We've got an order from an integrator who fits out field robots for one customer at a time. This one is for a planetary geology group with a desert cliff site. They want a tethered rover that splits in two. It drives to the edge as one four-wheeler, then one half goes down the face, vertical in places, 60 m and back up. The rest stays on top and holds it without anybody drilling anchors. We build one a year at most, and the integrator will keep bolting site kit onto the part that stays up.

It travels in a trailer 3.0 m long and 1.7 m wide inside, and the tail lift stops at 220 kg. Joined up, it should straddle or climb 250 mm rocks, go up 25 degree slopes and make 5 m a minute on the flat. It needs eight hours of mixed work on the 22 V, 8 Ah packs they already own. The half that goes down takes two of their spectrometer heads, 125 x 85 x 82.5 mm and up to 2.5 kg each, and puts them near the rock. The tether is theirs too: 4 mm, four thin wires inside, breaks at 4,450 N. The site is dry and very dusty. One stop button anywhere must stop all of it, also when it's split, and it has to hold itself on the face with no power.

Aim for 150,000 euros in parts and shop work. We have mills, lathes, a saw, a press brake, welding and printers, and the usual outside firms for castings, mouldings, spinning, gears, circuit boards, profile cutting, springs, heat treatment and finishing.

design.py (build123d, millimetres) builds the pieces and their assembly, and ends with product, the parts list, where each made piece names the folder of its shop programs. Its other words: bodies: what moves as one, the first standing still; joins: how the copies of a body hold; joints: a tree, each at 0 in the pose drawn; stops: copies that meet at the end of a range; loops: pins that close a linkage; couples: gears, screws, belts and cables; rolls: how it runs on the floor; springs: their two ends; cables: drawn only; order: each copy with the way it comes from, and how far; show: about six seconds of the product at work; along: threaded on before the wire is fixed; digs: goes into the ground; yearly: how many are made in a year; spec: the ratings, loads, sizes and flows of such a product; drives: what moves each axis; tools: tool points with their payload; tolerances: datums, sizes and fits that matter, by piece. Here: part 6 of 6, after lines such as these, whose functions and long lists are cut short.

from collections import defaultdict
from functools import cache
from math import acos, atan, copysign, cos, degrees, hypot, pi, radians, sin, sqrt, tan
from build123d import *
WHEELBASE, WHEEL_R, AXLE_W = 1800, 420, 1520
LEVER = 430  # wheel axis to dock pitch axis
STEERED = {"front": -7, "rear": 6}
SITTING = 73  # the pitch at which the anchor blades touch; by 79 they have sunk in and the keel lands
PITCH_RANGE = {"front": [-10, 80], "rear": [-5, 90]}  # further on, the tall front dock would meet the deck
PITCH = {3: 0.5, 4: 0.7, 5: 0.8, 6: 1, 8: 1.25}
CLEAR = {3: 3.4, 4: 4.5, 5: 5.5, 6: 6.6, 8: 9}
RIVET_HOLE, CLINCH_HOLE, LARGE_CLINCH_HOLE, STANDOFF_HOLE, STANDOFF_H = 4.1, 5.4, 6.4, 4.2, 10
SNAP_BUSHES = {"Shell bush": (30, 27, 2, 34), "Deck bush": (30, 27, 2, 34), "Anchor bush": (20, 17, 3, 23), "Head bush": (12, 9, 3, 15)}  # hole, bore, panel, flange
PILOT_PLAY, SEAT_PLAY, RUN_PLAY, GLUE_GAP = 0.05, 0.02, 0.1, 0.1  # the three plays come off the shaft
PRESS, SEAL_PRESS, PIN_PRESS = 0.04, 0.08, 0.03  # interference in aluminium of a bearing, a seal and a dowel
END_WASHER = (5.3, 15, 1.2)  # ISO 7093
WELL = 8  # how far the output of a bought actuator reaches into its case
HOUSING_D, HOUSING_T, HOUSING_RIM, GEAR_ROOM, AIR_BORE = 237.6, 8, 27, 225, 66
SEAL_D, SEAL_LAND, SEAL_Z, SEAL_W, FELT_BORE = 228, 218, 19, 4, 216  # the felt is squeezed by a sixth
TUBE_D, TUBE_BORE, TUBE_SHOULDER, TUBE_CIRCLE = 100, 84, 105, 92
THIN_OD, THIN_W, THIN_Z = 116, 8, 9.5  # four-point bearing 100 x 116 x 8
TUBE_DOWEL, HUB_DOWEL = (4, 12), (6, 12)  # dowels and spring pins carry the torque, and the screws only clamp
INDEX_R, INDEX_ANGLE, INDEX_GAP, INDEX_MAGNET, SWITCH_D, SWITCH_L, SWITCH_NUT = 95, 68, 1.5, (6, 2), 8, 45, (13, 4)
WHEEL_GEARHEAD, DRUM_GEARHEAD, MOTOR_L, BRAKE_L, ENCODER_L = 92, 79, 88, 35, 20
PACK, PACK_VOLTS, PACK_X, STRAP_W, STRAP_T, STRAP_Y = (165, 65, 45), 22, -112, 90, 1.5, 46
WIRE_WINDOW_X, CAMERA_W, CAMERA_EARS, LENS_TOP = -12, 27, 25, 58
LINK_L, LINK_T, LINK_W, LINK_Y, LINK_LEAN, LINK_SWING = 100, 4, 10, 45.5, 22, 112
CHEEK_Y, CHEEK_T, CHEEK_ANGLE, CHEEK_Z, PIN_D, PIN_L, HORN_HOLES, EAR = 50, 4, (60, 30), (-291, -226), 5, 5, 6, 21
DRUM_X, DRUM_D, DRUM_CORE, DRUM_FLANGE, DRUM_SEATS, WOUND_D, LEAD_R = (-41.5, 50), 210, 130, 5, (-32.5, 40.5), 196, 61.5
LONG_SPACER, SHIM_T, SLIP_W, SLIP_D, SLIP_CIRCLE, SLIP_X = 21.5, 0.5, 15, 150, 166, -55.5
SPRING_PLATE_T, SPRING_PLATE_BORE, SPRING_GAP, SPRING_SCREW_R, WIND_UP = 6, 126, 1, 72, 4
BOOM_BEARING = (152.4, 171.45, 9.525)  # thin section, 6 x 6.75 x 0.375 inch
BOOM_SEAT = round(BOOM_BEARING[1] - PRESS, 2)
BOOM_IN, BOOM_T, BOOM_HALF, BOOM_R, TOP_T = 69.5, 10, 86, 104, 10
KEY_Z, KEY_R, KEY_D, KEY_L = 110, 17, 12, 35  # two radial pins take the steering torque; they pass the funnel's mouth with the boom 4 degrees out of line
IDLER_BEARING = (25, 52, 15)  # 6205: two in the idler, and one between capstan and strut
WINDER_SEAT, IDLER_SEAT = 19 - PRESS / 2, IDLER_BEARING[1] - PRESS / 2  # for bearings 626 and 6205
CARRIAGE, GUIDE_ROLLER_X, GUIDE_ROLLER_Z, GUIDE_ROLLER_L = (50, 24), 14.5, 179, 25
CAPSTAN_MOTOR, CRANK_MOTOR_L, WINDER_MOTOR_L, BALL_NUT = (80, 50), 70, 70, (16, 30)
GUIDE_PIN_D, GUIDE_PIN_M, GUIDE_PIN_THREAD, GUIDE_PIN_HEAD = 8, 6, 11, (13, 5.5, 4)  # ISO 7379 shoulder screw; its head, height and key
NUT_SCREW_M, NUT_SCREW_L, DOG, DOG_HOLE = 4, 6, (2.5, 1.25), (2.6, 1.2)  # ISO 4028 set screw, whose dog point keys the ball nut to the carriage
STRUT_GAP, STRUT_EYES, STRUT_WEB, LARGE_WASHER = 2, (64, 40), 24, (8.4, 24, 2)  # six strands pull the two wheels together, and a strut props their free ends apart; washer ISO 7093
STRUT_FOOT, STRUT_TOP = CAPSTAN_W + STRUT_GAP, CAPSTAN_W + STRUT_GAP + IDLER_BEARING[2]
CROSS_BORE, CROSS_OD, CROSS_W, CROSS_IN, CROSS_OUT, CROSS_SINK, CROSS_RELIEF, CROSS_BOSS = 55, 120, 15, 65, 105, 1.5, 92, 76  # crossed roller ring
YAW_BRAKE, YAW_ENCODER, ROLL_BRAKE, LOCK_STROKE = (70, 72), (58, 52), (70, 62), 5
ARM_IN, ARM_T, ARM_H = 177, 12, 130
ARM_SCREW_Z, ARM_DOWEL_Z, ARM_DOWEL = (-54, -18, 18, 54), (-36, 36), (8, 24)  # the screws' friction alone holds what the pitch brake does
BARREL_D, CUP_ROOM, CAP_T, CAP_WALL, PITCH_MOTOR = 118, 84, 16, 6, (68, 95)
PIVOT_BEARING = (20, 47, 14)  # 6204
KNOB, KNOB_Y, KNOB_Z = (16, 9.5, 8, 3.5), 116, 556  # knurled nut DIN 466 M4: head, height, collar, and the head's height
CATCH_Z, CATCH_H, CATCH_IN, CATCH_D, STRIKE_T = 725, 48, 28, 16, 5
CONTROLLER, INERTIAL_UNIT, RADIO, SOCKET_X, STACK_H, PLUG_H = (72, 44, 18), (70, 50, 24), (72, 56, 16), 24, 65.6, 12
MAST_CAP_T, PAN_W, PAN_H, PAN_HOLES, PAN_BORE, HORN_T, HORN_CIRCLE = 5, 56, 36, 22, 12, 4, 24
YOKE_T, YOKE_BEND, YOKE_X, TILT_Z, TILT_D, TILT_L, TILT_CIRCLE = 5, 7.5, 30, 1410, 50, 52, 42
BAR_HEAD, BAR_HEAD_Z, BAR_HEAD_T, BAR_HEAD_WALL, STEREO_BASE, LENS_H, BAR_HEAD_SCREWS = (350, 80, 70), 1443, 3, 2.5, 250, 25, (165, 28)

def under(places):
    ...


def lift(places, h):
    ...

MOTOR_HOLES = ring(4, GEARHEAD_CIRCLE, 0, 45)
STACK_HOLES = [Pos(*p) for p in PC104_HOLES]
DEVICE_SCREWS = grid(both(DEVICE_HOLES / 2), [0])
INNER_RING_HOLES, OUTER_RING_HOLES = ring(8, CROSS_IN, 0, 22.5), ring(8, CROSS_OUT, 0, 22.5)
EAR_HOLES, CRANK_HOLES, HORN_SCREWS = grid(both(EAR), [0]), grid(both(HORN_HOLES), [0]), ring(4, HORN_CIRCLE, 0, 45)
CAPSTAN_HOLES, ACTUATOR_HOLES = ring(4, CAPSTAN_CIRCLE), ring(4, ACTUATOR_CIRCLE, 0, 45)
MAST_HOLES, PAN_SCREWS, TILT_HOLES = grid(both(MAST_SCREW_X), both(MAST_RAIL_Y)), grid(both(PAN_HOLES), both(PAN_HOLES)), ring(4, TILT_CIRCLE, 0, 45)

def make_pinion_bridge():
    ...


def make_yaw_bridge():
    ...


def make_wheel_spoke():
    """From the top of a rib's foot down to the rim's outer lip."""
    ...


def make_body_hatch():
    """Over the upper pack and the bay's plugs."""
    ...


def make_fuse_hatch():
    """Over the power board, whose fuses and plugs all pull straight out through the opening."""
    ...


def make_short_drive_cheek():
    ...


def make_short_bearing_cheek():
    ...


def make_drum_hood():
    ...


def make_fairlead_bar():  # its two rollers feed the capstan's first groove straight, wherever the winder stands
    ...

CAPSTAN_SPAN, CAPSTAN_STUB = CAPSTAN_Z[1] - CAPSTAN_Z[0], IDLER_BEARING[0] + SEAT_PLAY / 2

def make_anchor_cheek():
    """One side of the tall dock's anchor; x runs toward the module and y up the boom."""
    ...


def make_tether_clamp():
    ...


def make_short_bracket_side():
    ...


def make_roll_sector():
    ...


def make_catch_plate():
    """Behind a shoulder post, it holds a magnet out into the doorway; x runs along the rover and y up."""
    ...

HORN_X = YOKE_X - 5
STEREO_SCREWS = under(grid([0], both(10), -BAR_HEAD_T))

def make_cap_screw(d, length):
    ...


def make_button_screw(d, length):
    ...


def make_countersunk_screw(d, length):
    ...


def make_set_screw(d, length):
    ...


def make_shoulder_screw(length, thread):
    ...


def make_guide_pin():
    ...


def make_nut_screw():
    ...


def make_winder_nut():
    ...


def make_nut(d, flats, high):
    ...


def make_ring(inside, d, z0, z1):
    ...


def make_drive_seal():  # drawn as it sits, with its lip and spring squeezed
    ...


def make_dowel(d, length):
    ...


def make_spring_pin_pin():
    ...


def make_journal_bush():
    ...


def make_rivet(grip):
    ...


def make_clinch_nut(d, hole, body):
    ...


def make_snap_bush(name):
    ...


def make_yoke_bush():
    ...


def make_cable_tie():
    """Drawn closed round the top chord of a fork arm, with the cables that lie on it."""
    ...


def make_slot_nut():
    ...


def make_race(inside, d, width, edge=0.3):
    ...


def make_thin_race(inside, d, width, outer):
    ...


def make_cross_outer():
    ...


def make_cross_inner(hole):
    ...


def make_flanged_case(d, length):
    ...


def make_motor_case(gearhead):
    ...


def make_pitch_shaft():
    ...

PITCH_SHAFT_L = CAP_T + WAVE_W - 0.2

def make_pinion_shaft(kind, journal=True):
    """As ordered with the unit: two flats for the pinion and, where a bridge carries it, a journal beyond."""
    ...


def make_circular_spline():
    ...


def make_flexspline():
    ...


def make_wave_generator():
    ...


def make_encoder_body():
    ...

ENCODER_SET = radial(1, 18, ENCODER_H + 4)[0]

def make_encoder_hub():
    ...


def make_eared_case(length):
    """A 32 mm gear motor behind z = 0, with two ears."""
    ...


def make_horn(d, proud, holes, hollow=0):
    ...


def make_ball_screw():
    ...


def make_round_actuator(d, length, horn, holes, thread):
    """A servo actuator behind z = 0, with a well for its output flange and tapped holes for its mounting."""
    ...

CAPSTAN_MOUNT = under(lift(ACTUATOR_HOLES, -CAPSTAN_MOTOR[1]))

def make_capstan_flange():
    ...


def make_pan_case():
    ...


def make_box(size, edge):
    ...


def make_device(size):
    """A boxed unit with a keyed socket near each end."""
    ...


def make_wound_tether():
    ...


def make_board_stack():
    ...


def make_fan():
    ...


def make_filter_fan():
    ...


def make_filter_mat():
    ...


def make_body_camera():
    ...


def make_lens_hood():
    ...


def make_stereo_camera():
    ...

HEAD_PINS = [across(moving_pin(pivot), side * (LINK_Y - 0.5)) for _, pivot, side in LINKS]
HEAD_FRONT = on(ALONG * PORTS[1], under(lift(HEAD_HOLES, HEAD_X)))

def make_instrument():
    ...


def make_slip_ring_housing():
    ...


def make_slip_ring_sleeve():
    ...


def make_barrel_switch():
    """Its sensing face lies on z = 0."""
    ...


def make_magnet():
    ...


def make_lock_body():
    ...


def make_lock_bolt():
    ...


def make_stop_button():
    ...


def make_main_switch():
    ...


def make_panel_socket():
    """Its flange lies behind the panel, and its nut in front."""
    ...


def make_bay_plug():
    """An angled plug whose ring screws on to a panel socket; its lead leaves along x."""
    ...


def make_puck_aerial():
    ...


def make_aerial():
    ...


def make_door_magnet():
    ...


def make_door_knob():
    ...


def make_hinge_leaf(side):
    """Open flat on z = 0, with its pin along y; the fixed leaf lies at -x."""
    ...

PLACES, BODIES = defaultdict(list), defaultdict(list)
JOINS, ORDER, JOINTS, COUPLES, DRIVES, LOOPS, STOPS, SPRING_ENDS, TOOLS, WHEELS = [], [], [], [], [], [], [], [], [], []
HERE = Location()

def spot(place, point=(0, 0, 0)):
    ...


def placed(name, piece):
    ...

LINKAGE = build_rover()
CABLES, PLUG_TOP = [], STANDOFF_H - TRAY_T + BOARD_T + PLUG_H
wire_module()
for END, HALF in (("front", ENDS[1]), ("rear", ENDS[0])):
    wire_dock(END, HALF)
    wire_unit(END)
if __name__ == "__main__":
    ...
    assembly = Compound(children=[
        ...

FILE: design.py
        *placed("Short bracket side", make_short_bracket_side()),  # Short bracket side
        *placed("Short bearing cheek", make_short_bearing_cheek()),  # Short bearing cheek
        *placed("Short drive cheek", make_short_drive_cheek()),  # Short drive cheek
        *placed("Drum hood", make_drum_hood()),  # Drum hood
        *placed("Pinion bridge", make_pinion_bridge()),  # Pinion bridge
        *placed("Yaw bridge", make_yaw_bridge()),  # Yaw bridge
        *placed("Wheel spoke", make_wheel_spoke()),  # Wheel spoke
        *placed("Body hatch", make_body_hatch()),  # Body hatch
        *placed("Fuse hatch", make_fuse_hatch()),  # Fuse hatch
        *placed("Fairlead bar", make_fairlead_bar()),  # Fairlead bar
        *placed("Anchor cheek", make_anchor_cheek()),  # Anchor cheek
        *placed("Tether clamp", make_tether_clamp()),  # Tether clamp
        *placed("Roll sector", make_roll_sector()),  # Roll sector
        *placed("Catch plate", make_catch_plate()),  # Catch plate
        *placed("Door magnet", make_door_magnet()),  # Door magnet
        *placed("Strike", make_ring(4, CATCH_D, 0, STRIKE_T)),  # Strike
        *placed("Door knob", make_door_knob()),  # Door knob
        *placed("Slot nut", make_slot_nut()),  # Slot nut
        *placed("Clinch nut", make_clinch_nut(4, CLINCH_HOLE, 7.9)),  # Clinch nut
        *placed("Board stack", make_board_stack()),  # Board stack
        *placed("Standoff", make_ring(3, STANDOFF_HOLE, 0, STANDOFF_H)),  # Standoff
        *placed("Dock controller", make_device(CONTROLLER)),  # Dock controller
        *placed("Radio", make_device(RADIO)),  # Radio
        *placed("Battery pack", make_box(PACK, 3)),  # Battery pack
        *placed("Filter fan", make_filter_fan()),  # Filter fan
        *placed("Filter mat", make_filter_mat()),  # Filter mat
        *placed("Deck bush", make_snap_bush("Deck bush")),  # Deck bush
        *placed("Stop button", make_stop_button()),  # Stop button
        *placed("Button nut", make_ring(22, 29, 0, 6)),  # Button nut
        *placed("Main switch", make_main_switch()),  # Main switch
        *placed("Aerial", make_aerial()),  # Aerial
        *placed("Nut M6", make_nut(6, 10, 5.2)),  # Nut M6
        *placed("Pan motor case", make_pan_case()),  # Pan motor case
        *placed("Pan motor horn", make_horn(32, HORN_T, HORN_SCREWS, PAN_BORE)),  # Pan motor horn
        *placed("Tilt motor case", make_round_actuator(TILT_D, TILT_L, 32, TILT_HOLES, 3)),  # Tilt motor case
        *placed("Tilt motor horn", make_horn(32, YOKE_X + YOKE_T - HORN_X, HORN_SCREWS)),  # Tilt motor horn
        *placed("Head bush", make_snap_bush("Head bush")),  # Head bush
        *placed("Yoke bush", make_yoke_bush()),  # Yoke bush
        *placed("Stereo camera", make_stereo_camera()),  # Stereo camera
        *placed("Insert", make_ring(3, 4, -4, 0)),  # Insert
        *placed("Large clinch nut", make_clinch_nut(5, LARGE_CLINCH_HOLE, 8.7)),  # Large clinch nut
        *placed("Hinge fixed leaf", make_hinge_leaf(-1)),  # Hinge fixed leaf
        *placed("Hinge door leaf", make_hinge_leaf(1)),  # Hinge door leaf
        *placed("Yaw bearing outer ring", make_cross_outer()),  # Yaw bearing outer ring
        *placed("Yaw bearing inner ring", make_cross_inner(CLEAR[5])),  # Yaw bearing inner ring
        *placed("Yaw brake case", make_flanged_case(*YAW_BRAKE)),  # Yaw brake case
        *placed("Yaw brake shaft", make_pinion_shaft("Yaw brake shaft")),  # Yaw brake shaft
        *placed("Yaw encoder case", make_flanged_case(*YAW_ENCODER)),  # Yaw encoder case
        *placed("Yaw encoder shaft", make_pinion_shaft("Yaw encoder shaft", journal=False)),  # Yaw encoder shaft
        *placed("Roll brake case", make_flanged_case(*ROLL_BRAKE)),  # Roll brake case
        *placed("Roll brake shaft", make_pinion_shaft("Roll brake shaft", journal=False)),  # Roll brake shaft
        *placed("Anchor bush", make_snap_bush("Anchor bush")),  # Anchor bush
        *placed("Lock nut M8", make_nut(8, 13, 9.2)),  # Lock nut M8
        *placed("Lock nut M5", make_nut(5, 8, 6.2)),  # Lock nut M5
        *placed("Cable tie", make_cable_tie()),  # Cable tie
        *placed("Joint bearing outer ring", make_cross_outer()),  # Joint bearing outer ring
        *placed("Joint bearing inner ring", make_cross_inner(5)),  # Joint bearing inner ring
        *placed("Flexspline", make_flexspline()),  # Flexspline
        *placed("Circular spline", make_circular_spline()),  # Circular spline
        *placed("Pitch motor case", make_flanged_case(*PITCH_MOTOR)),  # Pitch motor case
        *placed("Pitch motor shaft", make_pitch_shaft()),  # Pitch motor shaft
        *placed("Wave generator", make_wave_generator()),  # Wave generator
        *placed("End washer", make_ring(*END_WASHER[:2], 0, END_WASHER[2])),  # End washer
        *placed("Large washer", make_ring(*LARGE_WASHER[:2], 0, LARGE_WASHER[2])),  # Large washer
        *placed("Pivot bearing outer ring", make_race(29.2, 47, 14)),  # Pivot bearing outer ring
        *placed("Pivot bearing inner ring", make_race(20, 28.6, 14)),  # Pivot bearing inner ring
        *placed("Joint encoder body", make_encoder_body()),  # Joint encoder body
        *placed("Joint encoder hub", make_encoder_hub()),  # Joint encoder hub
        *placed("Arm dowel", make_dowel(*ARM_DOWEL)),  # Arm dowel
        *placed("Hub dowel", make_dowel(*HUB_DOWEL)),  # Hub dowel
        *placed("Tube dowel", make_dowel(*TUBE_DOWEL)),  # Tube dowel
        *placed("Gear pin", make_spring_pin_pin()),  # Gear pin
        *placed("Journal bush", make_journal_bush()),  # Journal bush
        *placed("Peel shim", make_ring(TUBE_D + 0.2, TUBE_SHOULDER, 0, SHIM_T)),  # Peel shim
        *placed("Index magnet", make_magnet()),  # Index magnet
        *placed("Index switch", make_barrel_switch()),  # Index switch
        *placed("Seated switch", make_barrel_switch()),  # Seated switch
        *placed("Switch nut", make_nut(SWITCH_D, *SWITCH_NUT)),  # Switch nut
        *placed("Thin bearing outer ring", make_thin_race(TUBE_D, THIN_OD, THIN_W, True)),  # Thin bearing outer ring
        *placed("Thin bearing inner ring", make_thin_race(TUBE_D, THIN_OD, THIN_W, False)),  # Thin bearing inner ring
        *placed("Slip ring housing", make_slip_ring_housing()),  # Slip ring housing
        *placed("Slip ring sleeve", make_slip_ring_sleeve()),  # Slip ring sleeve
        *placed("Wind-up sensor", make_box((9.6, 15.6, SPRING_PLATE_T), 0.3)),  # Wind-up sensor
        *placed("Wound tether", make_wound_tether()),  # Wound tether
        *placed("Drive seal", make_drive_seal()),  # Drive seal
        *placed("Felt ring", make_ring(FELT_BORE, SEAL_D - 2 * GLUE_GAP, SEAL_Z + SEAL_W, HOUSING_RIM)),  # Felt ring
        *placed("Drum motor case", make_motor_case(DRUM_GEARHEAD)),  # Drum motor case
        *placed("Drum motor shaft", make_pinion_shaft("Drum motor shaft")),  # Drum motor shaft
        *placed("Boom bearing outer ring", make_thin_race(*BOOM_BEARING, True)),  # Boom bearing outer ring
        *placed("Boom bearing inner ring", make_thin_race(*BOOM_BEARING, False)),  # Boom bearing inner ring
        *placed("Wind-up magnet", make_box((9.6, 15.6, SPRING_PLATE_T), 0.3)),  # Wind-up magnet
        *placed("Long shoulder screw, thread lock", make_guide_pin()),  # Long shoulder screw, thread lock
        *placed("Winder motor case", make_eared_case(WINDER_MOTOR_L)),  # Winder motor case
        *placed("Winder screw", make_ball_screw()),  # Winder screw
        *placed("Winder nut", make_winder_nut()),  # Winder nut
        *placed("Nut screw, thread lock", make_nut_screw()),  # Nut screw, thread lock
        *placed("Winder bearing outer ring", make_race(10.8, 19, 6)),  # Winder bearing outer ring
        *placed("Winder bearing inner ring", make_race(6, 10.2, 6)),  # Winder bearing inner ring
        *placed("Capstan motor case", make_round_actuator(*CAPSTAN_MOTOR, 54, CAPSTAN_MOUNT, 5)),  # Capstan motor case
        *placed("Capstan motor flange", make_capstan_flange()),  # Capstan motor flange
        *placed("Idler bearing outer ring", make_race(34.2, *IDLER_BEARING[1:])),  # Idler bearing outer ring
        *placed("Idler bearing inner ring", make_race(IDLER_BEARING[0], 33.6, IDLER_BEARING[2], 0.6)),  # Idler bearing inner ring
        *placed("Key pin", make_dowel(KEY_D, KEY_L)),  # Key pin
        *placed("Wheel motor case", make_motor_case(WHEEL_GEARHEAD)),  # Wheel motor case
        *placed("Wheel motor shaft", make_pinion_shaft("Wheel motor shaft")),  # Wheel motor shaft
        *placed("Fan", make_fan()),  # Fan
        *placed("Air filter", make_dowel(TUBE_BORE + 6, 20)),  # Air filter
        *placed("Servo controller", make_device(CONTROLLER)),  # Servo controller
        *placed("Inertial unit", make_device(INERTIAL_UNIT)),  # Inertial unit
        *placed("Body camera", make_body_camera()),  # Body camera
        *placed("Shell bush", make_snap_bush("Shell bush")),  # Shell bush
        *placed("Lens hood", make_lens_hood()),  # Lens hood
        *placed("Crank motor case", make_eared_case(CRANK_MOTOR_L)),  # Crank motor case
        *placed("Crank motor horn", make_horn(19, CHEEK_Y + CHEEK_T - LINK_Y - LINK_T, CRANK_HOLES)),  # Crank motor horn
        *placed("Shoulder screw, thread lock", make_shoulder_screw(PIN_L, 4)),  # Shoulder screw, thread lock
        *placed("Instrument", make_instrument()),  # Instrument
        *placed("Instrument controller", make_device(CONTROLLER)),  # Instrument controller
        *placed("Puck aerial", make_puck_aerial()),  # Puck aerial
        *placed("Panel nut", make_nut(12, 14, 2)),  # Panel nut
        *placed("Charge socket", make_panel_socket()),  # Charge socket
        *placed("Bay socket", make_panel_socket()),  # Bay socket
        *placed("Aerial socket", make_panel_socket()),  # Aerial socket
        *placed("Bay plug", make_bay_plug()),  # Bay plug
        *placed("Aerial plug", make_bay_plug()),  # Aerial plug
        *placed("Tether supply", make_device(CONTROLLER)),  # Tether supply
        *placed("Tether converter", make_device(CONTROLLER)),  # Tether converter
        *placed("Lock solenoid", make_lock_body()),  # Lock solenoid
        *placed("Lock bolt", make_lock_bolt()),  # Lock bolt
        *placed("Button screw M3x6, thread lock", make_button_screw(3, 6)),  # Button screw M3x6, thread lock
        *placed("Button screw M3x8, thread lock", make_button_screw(3, 8)),  # Button screw M3x8, thread lock
        *placed("Button screw M3x10, thread lock", make_button_screw(3, 10)),  # Button screw M3x10, thread lock
        *placed("Button screw M4x6, thread lock", make_button_screw(4, 6)),  # Button screw M4x6, thread lock
        *placed("Button screw M4x8, thread lock", make_button_screw(4, 8)),  # Button screw M4x8, thread lock
        *placed("Button screw M4x10, thread lock", make_button_screw(4, 10)),  # Button screw M4x10, thread lock
        *placed("Button screw M4x12, thread lock", make_button_screw(4, 12)),  # Button screw M4x12, thread lock
        *placed("Button screw M5x8, thread lock", make_button_screw(5, 8)),  # Button screw M5x8, thread lock
        *placed("Button screw M5x10, thread lock", make_button_screw(5, 10)),  # Button screw M5x10, thread lock
        *placed("Button screw M5x12, thread lock", make_button_screw(5, 12)),  # Button screw M5x12, thread lock
        *placed("Button screw M5x16, thread lock", make_button_screw(5, 16)),  # Button screw M5x16, thread lock
        *placed("Button screw M5x20, thread lock", make_button_screw(5, 20)),  # Button screw M5x20, thread lock
        *placed("Button screw M5x25, thread lock", make_button_screw(5, 25)),  # Button screw M5x25, thread lock
        *placed("Cap screw M3x6, thread lock", make_cap_screw(3, 6)),  # Cap screw M3x6, thread lock
        *placed("Cap screw M3x8, thread lock", make_cap_screw(3, 8)),  # Cap screw M3x8, thread lock
        *placed("Cap screw M3x10, thread lock", make_cap_screw(3, 10)),  # Cap screw M3x10, thread lock
        *placed("Cap screw M4x10, thread lock", make_cap_screw(4, 10)),  # Cap screw M4x10, thread lock
        *placed("Cap screw M4x12, thread lock", make_cap_screw(4, 12)),  # Cap screw M4x12, thread lock
        *placed("Cap screw M4x16, thread lock", make_cap_screw(4, 16)),  # Cap screw M4x16, thread lock
        *placed("Cap screw M4x20, thread lock", make_cap_screw(4, 20)),  # Cap screw M4x20, thread lock
        *placed("Cap screw M4x30, thread lock", make_cap_screw(4, 30)),  # Cap screw M4x30, thread lock
        *placed("Cap screw M5x14, thread lock", make_cap_screw(5, 14)),  # Cap screw M5x14, thread lock
        *placed("Cap screw M5x16, thread lock", make_cap_screw(5, 16)),  # Cap screw M5x16, thread lock
        *placed("Cap screw M5x18, thread lock", make_cap_screw(5, 18)),  # Cap screw M5x18, thread lock
        *placed("Cap screw M5x20, thread lock", make_cap_screw(5, 20)),  # Cap screw M5x20, thread lock
        *placed("Cap screw M5x25, thread lock", make_cap_screw(5, 25)),  # Cap screw M5x25, thread lock
        *placed("Cap screw M5x30, thread lock", make_cap_screw(5, 30)),  # Cap screw M5x30, thread lock
        *placed("Cap screw M5x55, thread lock", make_cap_screw(5, 55)),  # Cap screw M5x55, thread lock
        *placed("Cap screw M6x25, thread lock", make_cap_screw(6, 25)),  # Cap screw M6x25, thread lock
        *placed("Cap screw M8x16, thread lock", make_cap_screw(8, 16)),  # Cap screw M8x16, thread lock
        *placed("Cap screw M8x20, thread lock", make_cap_screw(8, 20)),  # Cap screw M8x20, thread lock
        *placed("Cap screw M8x30, thread lock", make_cap_screw(8, 30)),  # Cap screw M8x30, thread lock
        *placed("Cap screw M5x25", make_cap_screw(5, 25)),  # Cap screw M5x25
        *placed("Cap screw M8x65", make_cap_screw(8, 65)),  # Cap screw M8x65
        *placed("Cap screw M8x110", make_cap_screw(8, 110)),  # Cap screw M8x110
        *placed("Countersunk screw M5x12, thread lock", make_countersunk_screw(5, 12)),  # Countersunk screw M5x12, thread lock
        *placed("Countersunk screw M6x10, thread lock", make_countersunk_screw(6, 10)),  # Countersunk screw M6x10, thread lock
        *placed("Rivet 4x2.2", make_rivet(2.2)),  # Rivet 4x2.2
        *placed("Rivet 4x3.5", make_rivet(3.5)),  # Rivet 4x3.5
        *placed("Rivet 4x4", make_rivet(4)),  # Rivet 4x4
        *placed("Rivet 4x6", make_rivet(6)),  # Rivet 4x6
        *placed("Rivet 4x9", make_rivet(9)),  # Rivet 4x9
        *placed("Set screw M3x4, thread lock", make_set_screw(3, 4)),  # Set screw M3x4, thread lock
    ])


# ================================================================ what each piece is
PLATE, SHEET, GEAR_STEEL = "aluminium 6061-T6", "aluminium 5052-H32", "case-hardening steel 16MnCr5"
BRIGHT, ANODISED, BLACK, BRONZE, WHITE = "aluminium", "black anodised aluminium", "black paint", "#3a3226 paint", "#e4e2da paint"
MADE = [
    (SHEET, BLACK, "Rim segment, Wheel spoke, Cone shroud, Pan yoke, Tilt cradle"),
    (SHEET, WHITE, "Body shell, Left shell, Body hatch, Fuse hatch, Bay pan, Bay face, Access panel, Control panel, Instrument plate"),
    (SHEET, BRIGHT, "Side rib, Battery rib, Avionics tray, Battery strap, Bay web, Lower cover, Upper cover, Drum hood, Anchor channel, Anchor cheek, Anchor plate, Deck, Floor, "
                    "Door, Right facet, Left facet, Right knee, Left knee"),
    (PLATE, BLACK, "Wheel rib, Wheel hub, Nose star, Drum, Anchor drum, Pitch barrel, Pitch cap, Pivot housing, Mast foot, Mast tube, Mast cap, Head plate"),
    (PLATE, ANODISED, "Boom tip"),
    (PLATE, BRONZE, "Drive housing, Output hub"),
    (PLATE, WHITE, "Bay ring"),
    (PLATE, BRIGHT, "Spindle, Centre tube, Short spacer, Long spacer, Drive flange, Spring plate, Crank, Rocker, Motor cheek, Idler cheek, Tall drive cheek, Tall bearing cheek, Short drive cheek, "
                    "Short bearing cheek, Boom top, Boom cone, Boom tube, Winder carriage, Capstan wheel, Idler wheel, Idler spacer, Capstan strut, Dock cone, Dock tube, Tall bracket side, Short bracket side, "
                    "Encoder arm, Roll spacer, Mounting plate, Roll stub, Encoder tube, Sill gusset, Eaves gusset, Keel gusset, Spine gusset, Corner plate, Prow plate, "
                    "Pinion bridge, Yaw bridge, Fairlead bar, Tether clamp, Catch plate"),
    ("aluminium 6063-T6", BRIGHT, "Top rail, Cross rail, Spine rail, Keel rail, Sill rail, Prow rail, Left prow rail, Shoulder post, Apex post"),
    ("aluminium 7075-T6", ANODISED, "Yaw gear, Roll sector"),
    ("aluminium 7075-T6", BRIGHT, "Back plate, Yaw plate, Drive arm, Pitch hub, Pivot shaft, Idler axle"),
    (GEAR_STEEL, "grey steel", "Gear, Pinion"),
    ("alloy steel 42CrMo4", "zinc steel", "Stop post"),
    ("stainless steel 303", "stainless steel", "Winder rod, Drum bollard"),
    ("spring steel", "bright steel", "Tension spring"),
    ("acetal (POM)", "#b3261e plastic", "Tether roller, Guide roller"),
    ("PA12", "black plastic", "Cable hood, Head shell"),
    ("FR4", "green plastic", "Power board"),
]


def threads(places, d, depth, pitch=None, male=False):
    return [{"male": male, "d": d, "pitch": pitch or PITCH[d], "from": spot(p), "to": spot(p, (0, 0, -depth))} for p in places]


def bought(name, material, finish, grams, tapped=None):
    return {"bought": name, "material": material, "finish": finish, "grams": grams, **({"threads": tapped} if tapped else {})}


def moving(name, parts, finish=BLACK, material="steel"):
    """A unit that moves, as {piece: (grams, threads)}; all but its case are bright."""
    return {piece: bought(name, material, "bright steel" if k else finish, *words) for k, (piece, words) in enumerate(parts.items())}


def bearing(piece, name, outer, inner):
    return moving(name, {piece + " outer ring": outer, piece + " inner ring": inner}, "ground steel", "bearing steel")


def standard(piece, name):
    return {piece + ring: {"bought": name} for ring in (" outer ring", " inner ring")}


GEARHEAD_FACE, DEVICE_FACE = threads(MOTOR_HOLES, 5, 12), threads(under(DEVICE_SCREWS), 3, 5)
LEAD_PINS, COAX = "keyed, twelve contacts of 1.5 A", "coaxial, 50 ohm"
STANDARDS = {"Cap screw": "ISO4762", "Button screw": "ISO7380", "Countersunk screw": "ISO10642", "Set screw": "ISO4026", "Rivet": "RIVET"}
PIECES = {
    **{name: {"folder": name.lower().replace(" ", "_"), "material": material, "finish": finish} for material, finish, names in MADE for name in names.split(", ")},
    **{name: {"bought": name.split(",")[0].replace(kind, code)} for name in PLACES for kind, code in STANDARDS.items() if name.startswith(kind)},
    "Clinch nut": {"bought": "CLINCH M4"}, "Large clinch nut": {"bought": "CLINCH M5"}, "Standoff": {"bought": "STANDOFF M3x10"}, "Insert": {"bought": "INSERT M3x4"}, "Nut M6": {"bought": "ISO4032 M6"}, "Lock nut M8": {"bought": "ISO7040 M8"},
    "Lock nut M5": {"bought": "ISO7040 M5"}, "Hub dowel": {"bought": "ISO2338 6x12"}, "Tube dowel": {"bought": "ISO2338 4x12"}, "Index magnet": {"bought": "MAGNET 6x2"},
    "Key pin": bought("hardened dowel pin ISO 8734 12 m6 x 35", "hardened steel, 60 HRC", "ground steel", 31),
    "Arm dowel": bought("hardened dowel pin ISO 8734 8 m6 x 24", "hardened steel, 60 HRC", "ground steel", 9.4),
    "Gear pin": bought("slotted spring pin ISO 8752 5 x 24, heavy duty, 17.54 kN", "spring steel", "oiled spring steel", 2.193),
    "Journal bush": bought("flanged composite plain bush 10 x 12 x 7, flange 18, steel-backed PTFE", "steel", "grey steel", 3),
    "Peel shim": bought("laminated peel shim 100.2 x 105, twenty leaves of 0.05, peeled from 1 to about 0.5", "stainless steel", "stainless steel", 3),
    **{name: bought(f"nylon snap bush (cable grommet) for a {hole} mm hole, {t} mm panel", "pa66", "black plastic", hole / 20) for name, (hole, _, t, _) in SNAP_BUSHES.items()},
    "Yoke bush": bought("ribbed push-in nylon bush (cable grommet) for a 14 mm hole, 12 bore", "pa66", "black plastic", 0.4),
    "Cable tie": {**bought("cable tie 3.6 x 140, black UV-stabilised nylon, 180 N", "pa66", "black plastic", 0.7), "flexible": True},
    **standard("Pivot bearing", "BEARING 6204"), **standard("Idler bearing", "BEARING 6205"), **standard("Winder bearing", "BEARING 626"),
    "End washer": bought("washer ISO 7093 M5", "stainless steel", "stainless steel", 1.5),
    "Large washer": bought("washer ISO 7093 M8", "stainless steel", "stainless steel", 6.3),
    "Slot nut": bought("T-slot nut M5 for a 5 mm groove, with a sprung ball that keeps its place, steel", "mild steel", "zinc steel", 2.2, threads([Pos(0, 0, 0.8)], 5, 4.5)),
    "Shoulder screw, thread lock": bought("shoulder screw 5 x 5, M4", "stainless steel", "stainless steel", 3, threads([Pos(0, 0, -PIN_L)], 4, 4, male=True)),
    "Long shoulder screw, thread lock": bought("shoulder screw ISO 7379 8 x 25, M6", "stainless steel", "stainless steel", 17, threads([Pos(0, 0, -GUIDE_ROLLER_L)], GUIDE_PIN_M, GUIDE_PIN_THREAD, male=True)),
    "Nut screw, thread lock": bought("dog-point set screw ISO 4028 M4 x 6", "stainless steel", "stainless steel", 0.4, threads([HERE], NUT_SCREW_M, NUT_SCREW_L - DOG[1], male=True)),
    **{leaf: bought("torque hinge 50 x 50, left, 2.5 N m, for M5", "zinc die-cast", BRIGHT, 60) for leaf in ("Hinge fixed leaf", "Hinge door leaf")},
    "Door magnet": bought("pot magnet 16 x 13 with an M4 stud, 20 N", "steel", "zinc steel", 18, threads([HERE], 4, 6, male=True)),
    "Door knob": bought("knurled nut DIN 466 M4", "stainless steel", "stainless steel", 7, threads([Pos(0, 0, KNOB[1])], 4, KNOB[1])),
    "Strike": bought("steel strike disc 16 x 5 for a pot magnet, tapped M4", "mild steel", "zinc steel", 7, threads([Pos(0, 0, STRIKE_T)], 4, STRIKE_T)),
    **bearing("Thin bearing", "sealed four-point ball bearing 100 x 116 x 8, thin section, 9.4 kN", [56], [60]),
    **bearing("Boom bearing", "sealed four-point ball bearing 152.4 x 171.45 x 9.525, thin section, 17 kN", [120], [130]),
    **bearing("Joint bearing", "sealed crossed roller bearing 55 x 120 x 15 with bolt holes, inner ring tapped M5, static 29.5 kN", [631], [369, threads(lift(INNER_RING_HOLES, CROSS_W), 5, CROSS_W)]),
    **bearing("Yaw bearing", "sealed crossed roller bearing 55 x 120 x 15 with through holes in both rings, static 29.5 kN", [631], [365]),
    "Drive seal": bought("spring-loaded graphite-filled PTFE rotary seal 218 x 228 x 4", "PTFE", "black plastic", 25),
    "Felt ring": bought("aramid felt sealing ring 216 x 228 x 4", "felt", "#b89b4a plastic", 4),
    "Air filter": bought("open-cell filter foam 90 x 20", "foam", "black plastic", 3),
    **moving("brushless gear motor 24 V 120 W, 353 to 1 planetary gearhead, spring-applied brake 0.4 N m, 500-count encoder", {"Wheel motor case": [1520, GEARHEAD_FACE], "Wheel motor shaft": [48]}),
    **moving("brushless gear motor 24 V 120 W, 126 to 1 planetary gearhead, spring-applied brake 0.4 N m, 500-count encoder", {"Drum motor case": [1370, GEARHEAD_FACE], "Drum motor shaft": [48]}),
    **moving("brushless gear motor 24 V 150 W, 5 to 1, spring-applied brake 0.6 N m, Hall sensors",
             {"Pitch motor case": [1150, GEARHEAD_FACE], "Pitch motor shaft": [80, threads([Pos(0, 0, PITCH_SHAFT_L)], 5, 13)]}),
    **moving("strain wave reducer, high-torque cup component set 32, 160 to 1, 178 N m", {"Circular spline": [445], "Flexspline": [178], "Wave generator": [267]}, "grey steel"),
    **moving("spring-applied brake 24 V 11 W, 2 N m, on a 12 to 1 planetary gearhead, 24 N m", {"Yaw brake case": [950, GEARHEAD_FACE], "Yaw brake shaft": [70]}),
    **moving("spring-applied shaft brake 24 V 11 W, 4 N m", {"Roll brake case": [780, GEARHEAD_FACE], "Roll brake shaft": [55]}),
    **moving("absolute shaft encoder 24 V, multi-turn, CAN", {"Yaw encoder case": [260, GEARHEAD_FACE], "Yaw encoder shaft": [60]}),
    **moving("absolute hollow-shaft encoder 24 V, 14 bit, CAN", {"Joint encoder body": [150], "Joint encoder hub": [30, threads([ENCODER_SET], 3, 4)]}, BRIGHT),
    **moving("servo gear motor 24 V 15 W with encoder and spring-applied brake, 3 N m, holds 6 N m",
             {"Crank motor case": [280], "Crank motor horn": [20, threads(lift(CRANK_HOLES, CHEEK_Y + CHEEK_T - LINK_Y - LINK_T), 3, 10)]}),
    **moving("ball screw actuator 8 x 2 with servo motor and CAN driver, 24 V 15 W, 300 N, cylindrical nut with a locating hole", {"Winder motor case": [250], "Winder screw": [70], "Winder nut": [35]}, BRIGHT),
    **moving("series-elastic servo actuator 24 V 60 W with torque sensor, separately fed brake and CAN driver, 35 N m",
             {"Capstan motor case": [720, threads(CAPSTAN_MOUNT, 5, 12)], "Capstan motor flange": [120, threads(lift(CAPSTAN_HOLES, 3), 5, WELL + 3)]}),
    **moving("sealed hollow-shaft pan servo actuator 24 V 15 W with CAN driver, 4 N m, 12 bore", {"Pan motor case": [300, threads(under(PAN_SCREWS), 4, 9)], "Pan motor horn": [30, threads(lift(HORN_SCREWS, HORN_T), 3, 10)]}),
    **moving("sealed tilt servo actuator 24 V 15 W with CAN driver, 4 N m",
             {"Tilt motor case": [260, threads(TILT_HOLES, 3, 12)], "Tilt motor horn": [35, threads(lift(HORN_SCREWS, YOKE_X + YOKE_T - HORN_X), 3, 10)]}),
    **moving("solenoid bolt 24 V 10 W, spring-extended, 5 mm stroke, with a switch that reports the bolt home", {"Lock solenoid": [140, threads([HERE], 12, 7, 1, True)], "Lock bolt": [13]}),
    **moving("pancake slip ring, 100 bore, 12 ways, 5 A", {"Slip ring housing": [260], "Slip ring sleeve": [70]}),
    "Index switch": bought("Hall-effect barrel switch M8 x 1 x 45, 24 V", "brass, nickel plated", "nickel", 15, threads([Pos(0, 0, SWITCH_L)], SWITCH_D, SWITCH_L, 1, True)),
    "Seated switch": bought("inductive proximity switch M8 x 1 x 45, flush, 2 mm on all metals, 24 V", "brass, nickel plated", "nickel", 15, threads([Pos(0, 0, SWITCH_L)], SWITCH_D, SWITCH_L, 1, True)),
    "Switch nut": bought("thin lock nut M8 x 1", "brass, nickel plated", "nickel", 3, threads([Pos(0, 0, SWITCH_NUT[1])], SWITCH_D, SWITCH_NUT[1], 1)),
    "Wind-up sensor": bought("absolute magnetic encoder head 5 V", "plastic", "black plastic", 2),
    "Wind-up magnet": bought("encoder magnet segment", "ferrite", "grey steel", 5),
    "Wound tether": bought("tether cable 4 mm, four 28 AWG wires, 4450 N, 80 m", "polyester", "black rubber", 1300),
    "Battery pack": bought("hard-case lithium battery pack 22 V 8 Ah with protection and thermistor", "plastic", "#27303f plastic", 1050),
    "Board stack": bought("PC/104 computer stack 24 V 15 W: processor, camera board, converter, CAN with two 24 V inputs and a relay output", "FR4", "green plastic", 420, threads(under(STACK_HOLES), 3, 6)),
    "Servo controller": bought("servo controller 24 V 10 A with enable input, separately fed brake output and switch input, CAN", "aluminium", BLACK, 85, DEVICE_FACE),
    "Dock controller": bought("servo controller 24 V 10 A with enable input, four separately fed 1 A outputs with holding-current reduction for brakes and a solenoid, and two switch inputs, CAN", "aluminium", BLACK, 90, DEVICE_FACE),
    "Instrument controller": bought("servo controller 24 V 2 A with enable input and separately fed brake output, CAN", "aluminium", BLACK, 70, DEVICE_FACE),
    "Tether supply": bought("step-up converter 24 V to 2 x 48 V, each limited to 0.25 A, with power-line modem", "aluminium", BRIGHT, 90, DEVICE_FACE),
    "Tether converter": bought("charging converter 36 to 60 V to 25.2 V 0.3 A, constant current and voltage, with power-line modem", "aluminium", BRIGHT, 80, DEVICE_FACE),
    "Inertial unit": bought("MEMS inertial unit 5 V", "plastic", "#d9731a plastic", 60, DEVICE_FACE),
    "Radio": bought("802.11 radio with a stop contact and a reset contact, 24 V 3 W", "aluminium", BRIGHT, 70, DEVICE_FACE),
    "Fan": bought("fan 70 x 25, 24 V 2 W", "plastic", "black plastic", 70),
    "Filter fan": bought("filter fan 90 x 90, 24 V 2 W", "plastic", "#55585c plastic", 110),
    "Filter mat": bought("self-adhesive filter mat 110 x 56 x 10, open-cell foam", "foam", "black plastic", 2),
    "Body camera": bought("colour camera 1024 x 768 with lens, 12 V 2 W", "aluminium", BLACK, 150, threads([Pos(0, 0, LENS_TOP)], 27, 5, 0.5)),
    "Lens hood": bought("lens hood with glass window, M27 x 0.5", "aluminium", BLACK, 16, threads([HERE], 27, 4, 0.5, True)),
    "Stereo camera": bought("colour camera 1024 x 768 with wide lens, 12 V 2 W", "aluminium", BLACK, 130, threads(lift(STEREO_SCREWS, -BAR_HEAD_T), 3, 7)),
    "Instrument": bought("near-infrared spectrometer head 24 V 5 W", "aluminium", BRONZE, 1500, threads(HEAD_PINS, 4, 8) + threads(HEAD_FRONT, 3, 8)),
    "Stop button": bought("emergency stop button 22 mm, 40 mm head, twist release, 2 NC", "pa6", "red plastic", 56, threads([Pos(0, 0, -0.5)], 22, 12.5, 1.5, True)),
    "Main switch": bought("sealed latching push switch 22 mm, 1 NO, 24 V 5 A", "stainless steel", "stainless steel", 30, threads([Pos(0, 0, -0.5)], 22, 12.5, 1.5, True)),
    "Charge socket": bought("sealed round panel socket M12 x 1, two female contacts, 60 V 5 A", "zinc alloy, nickel plated", "nickel", 6, threads([Pos(0, 0, 9.5)], 12, 9.5, 1, True)),
    **{name: bought(f"panel socket M12 x 1, {kind}", "zinc alloy, nickel plated", "nickel", 6, threads([Pos(0, 0, 9.5)], 12, 9.5, 1, True)) for name, kind in (("Bay socket", LEAD_PINS), ("Aerial socket", COAX))},
    **{name: bought(f"angled plug M12 x 1, {kind}", "plastic", "black plastic", 9, threads([Pos(0, 0, 5)], 12, 5, 1)) for name, kind in (("Bay plug", LEAD_PINS), ("Aerial plug", COAX))},
    "Puck aerial": bought("puck aerial 2.4 GHz, M12 stud", "plastic", "black plastic", 25, threads([HERE], 12, 10, 1, True)),
    "Panel nut": bought("panel nut M12 x 1", "brass, nickel plated", "nickel", 1, threads([Pos(0, 0, 2)], 12, 2, 1)),
    "Button nut": bought("fixing ring M22 x 1.5", "pa6", "grey plastic", 4, threads([Pos(0, 0, 6)], 22, 6, 1.5)),
    "Aerial": bought("whip aerial 2.4 GHz, bulkhead mount", "plastic", "black plastic", 14, threads([HERE], 6, 9, male=True)),
}


def seats(*points, band="JS6"):
    return {"features": [{"at": list(point), "size": band} for point in points]}


TOLERANCES = {  # the seats of pressed bearings and seals
    "Drive housing": seats(((SEAL_D - SEAL_PRESS) / 2, 0, SEAL_Z + SEAL_W / 2)),
    "Output hub": seats(((THIN_OD - PRESS) / 2, 0, THIN_Z + THIN_W / 2)),
    "Drum": seats(*[((THIN_OD - PRESS) / 2, 0, z) for z in (DRUM_SEATS[0] - THIN_W / 2, DRUM_SEATS[1] + THIN_W / 2)]),
    **{size + " bearing cheek": seats((BOOM_SEAT / 2, 0, BOOM_T / 2), band="JS8") for size in ("Tall", "Short")},  # milled; the load stands still on this ring
    "Pivot housing": seats(((PIVOT_BEARING[1] - PRESS / 2) / 2, 0, ARM_IN + PIVOT_BEARING[2] / 2)),
    "Idler wheel": seats((IDLER_SEAT / 2, 0, 10)),
    "Capstan wheel": seats((CAPSTAN_STUB / 2, 0, (STRUT_FOOT + STRUT_TOP) / 2), band="js6"),
}

AXLE_DROP = LEVER * cos(radians(SITTING))  # from pitch axis to wheel axis, when the module sits
PART_WAY, CLEAR_WAY = 120, round(AXLE_DROP / cos(radians(PITCH_RANGE["front"][1])) - LEVER)


def following(undocked):
    """The pitch that keeps the dock in line with an axle that rolls away on level ground."""
    return round(degrees(acos(AXLE_DROP / (LEVER + undocked))), 1)


product = {
    "name": "Splitting tethered rover",
    "yearly": 1,
    "pieces": PIECES,
    "bodies": LINKAGE,
    "joins": JOINS,
    "joints": JOINTS,
    "stops": STOPS,
    "loops": LOOPS,
    "couples": COUPLES,
    "springs": SPRING_ENDS,
    "drives": DRIVES,
    "tools": TOOLS,  # each head weighs 1.5 kg, and may carry 1 kg more
    "tolerances": TOLERANCES,
    # Rails of each unit: four 22 V 8 Ah packs, each behind a 25 A fuse of its own, feed the power board through a 30 A fuse. They stay in place and are charged together,
    #   from the charge socket (25.2 V, 2.5 A) or the tether converter (0.3 A), each through a diode. The main switch closes the logic rail (22 V, 5 A fuse).
    #   Every fuse is a blade, and lies with the packs' plugs under the fuse hatch.
    # Motor rail (22 V, 22 A peak, through the power relay): three outputs with 15 A fuses feed two wheel, one boom and one drum controller (10 A each, with brake output
    #   and encoder input, one 6 mm cable to each motor; the boom's also reads the index switch). In front a fourth, with a 5 A fuse, feeds two instrument controllers
    #   (crank motors and their brakes) and, over the boom's slip ring, the winder and the capstan with their own drivers. The capstan's torque sensor reads the line's pull.
    # Brake rail (22 V, 2 A in a unit and 3 A in the module, 5 A fuse, through the latch relay's second pole): it alone feeds the brake outputs and the enable inputs of all
    #   controllers and of the capstan. No motor that is overhauled can keep it up.
    # Logic rail: board stack, which feeds and reads cameras, inertial unit, radio, instruments and, over the drum's slip ring, the wind-up encoder. The tether converter,
    #   on the same ring, hands it the tether's data. One CAN chain runs from the stack through the four servo controllers and, in front, on through both instrument
    #   controllers and the boom's slip ring to winder and capstan.
    #   The right fan draws air in through its filter, and the left one blows it out after it has passed the centre tube. A bay's leads end in plugs under the hatch.
    # Rails of the module: four packs, charged in place from the deck's socket, feed the same board. Motor rail (22 V, 23 A peak): two dock controllers (15 A fuses), each with
    #   a cable to its pitch motor and brake, one to its roll brake, and one to its yaw brake, lock and seated switch; pan and tilt actuators (5 A fuse). Logic rail (3.2 A): fans,
    #   tether supply and stack, with a CAN cable to each dock's controller and three encoders and one up the mast to pan and tilt, the cameras and the radio.
    #   Air comes in through the fans' filters and leaves through the hand slots and their mats.
    #   Its 704 Wh give 8 hours with a sixth left: 55 W of standing loads, 8 of encoders and controllers, 8 for three brakes held open at half voltage, 2 for pitch and mast.
    # One pair of each tether carries 48 V, 0.25 A and the data; over its 34 ohm, 39 V reach the unit's converter.
    # The other pair carries the one stop loop (22 V, 39 mA), which runs from the module's logic rail through the stop button, the radio's stop contact and a loop relay of
    #   each of the three boards in series. Any button, a stop command or a cut tether drops all power and latch relays: the brake rails die, so every brake closes and the docks
    #   stay locked, and each motor rail is thrown on to a dump resistor. The stack reads both rails back. The latch relay keeps the power relay out until a reset contact
    #   is closed: the radio's, or the stack's, which a command over the tether reaches as well.
    # The wheels push against the boom's drive and the dock's pitch drive. Docked, the brakes of both hold them, and open only while the wheels are unloaded. An axle's two wheels
    #   share a current limit of 200 N m: the boom's gears then stay under their peak of 240 N m, and the pitch reducer carries 405 N m. Undocked, the boom is only aimed.
    # The tether's braid ends in a spliced eye round the drum's bollard, and its wires go on slack to the slip ring. The drum motor's encoder stops the pay-out with five turns left.
    "cables": CABLES,
    "order": ORDER,
    "rolls": {"along": [0, -1, 0], "wheels": WHEELS},
    "digs": [f"Anchor plate-{k + 1}" for k in range(4)],
    "show": [
        {"move": {"front yaw": 22, "rear yaw": -22, "pan": 50, "tilt": 15}, "seconds": 1},
        {"move": {"front yaw": -STEERED["front"], "rear yaw": -STEERED["rear"], "pan": -30, "roll": 500}, "seconds": 1.5},
        {"move": {"front pitch": SITTING, "rear pitch": SITTING, "pan": 0, "tilt": 0}, "seconds": 1.5},
        {"move": {"front lock": LOCK_STROKE}, "seconds": 0.2},
        {"move": {"front undock": PART_WAY, "front pitch": following(PART_WAY), "front drum drive": 70, "capstan": 140, "level winder": -3}, "seconds": 0.6},
        {"move": {"front undock": CLEAR_WAY, "front pitch": PITCH_RANGE["front"][1], "front drum drive": 170, "capstan": 340, "level winder": -8}, "seconds": 0.7},
        {"move": {"front boom": -PITCH_RANGE["front"][1]}, "seconds": 0.8},
        {"move": {"left instrument": LINK_SWING, "right instrument": LINK_SWING}, "seconds": 1},
    ],
    "spec": {"grams": 172000, "size": [AXLE_W, None, None], "volts": PACK_VOLTS, "run_hours": 8},
}
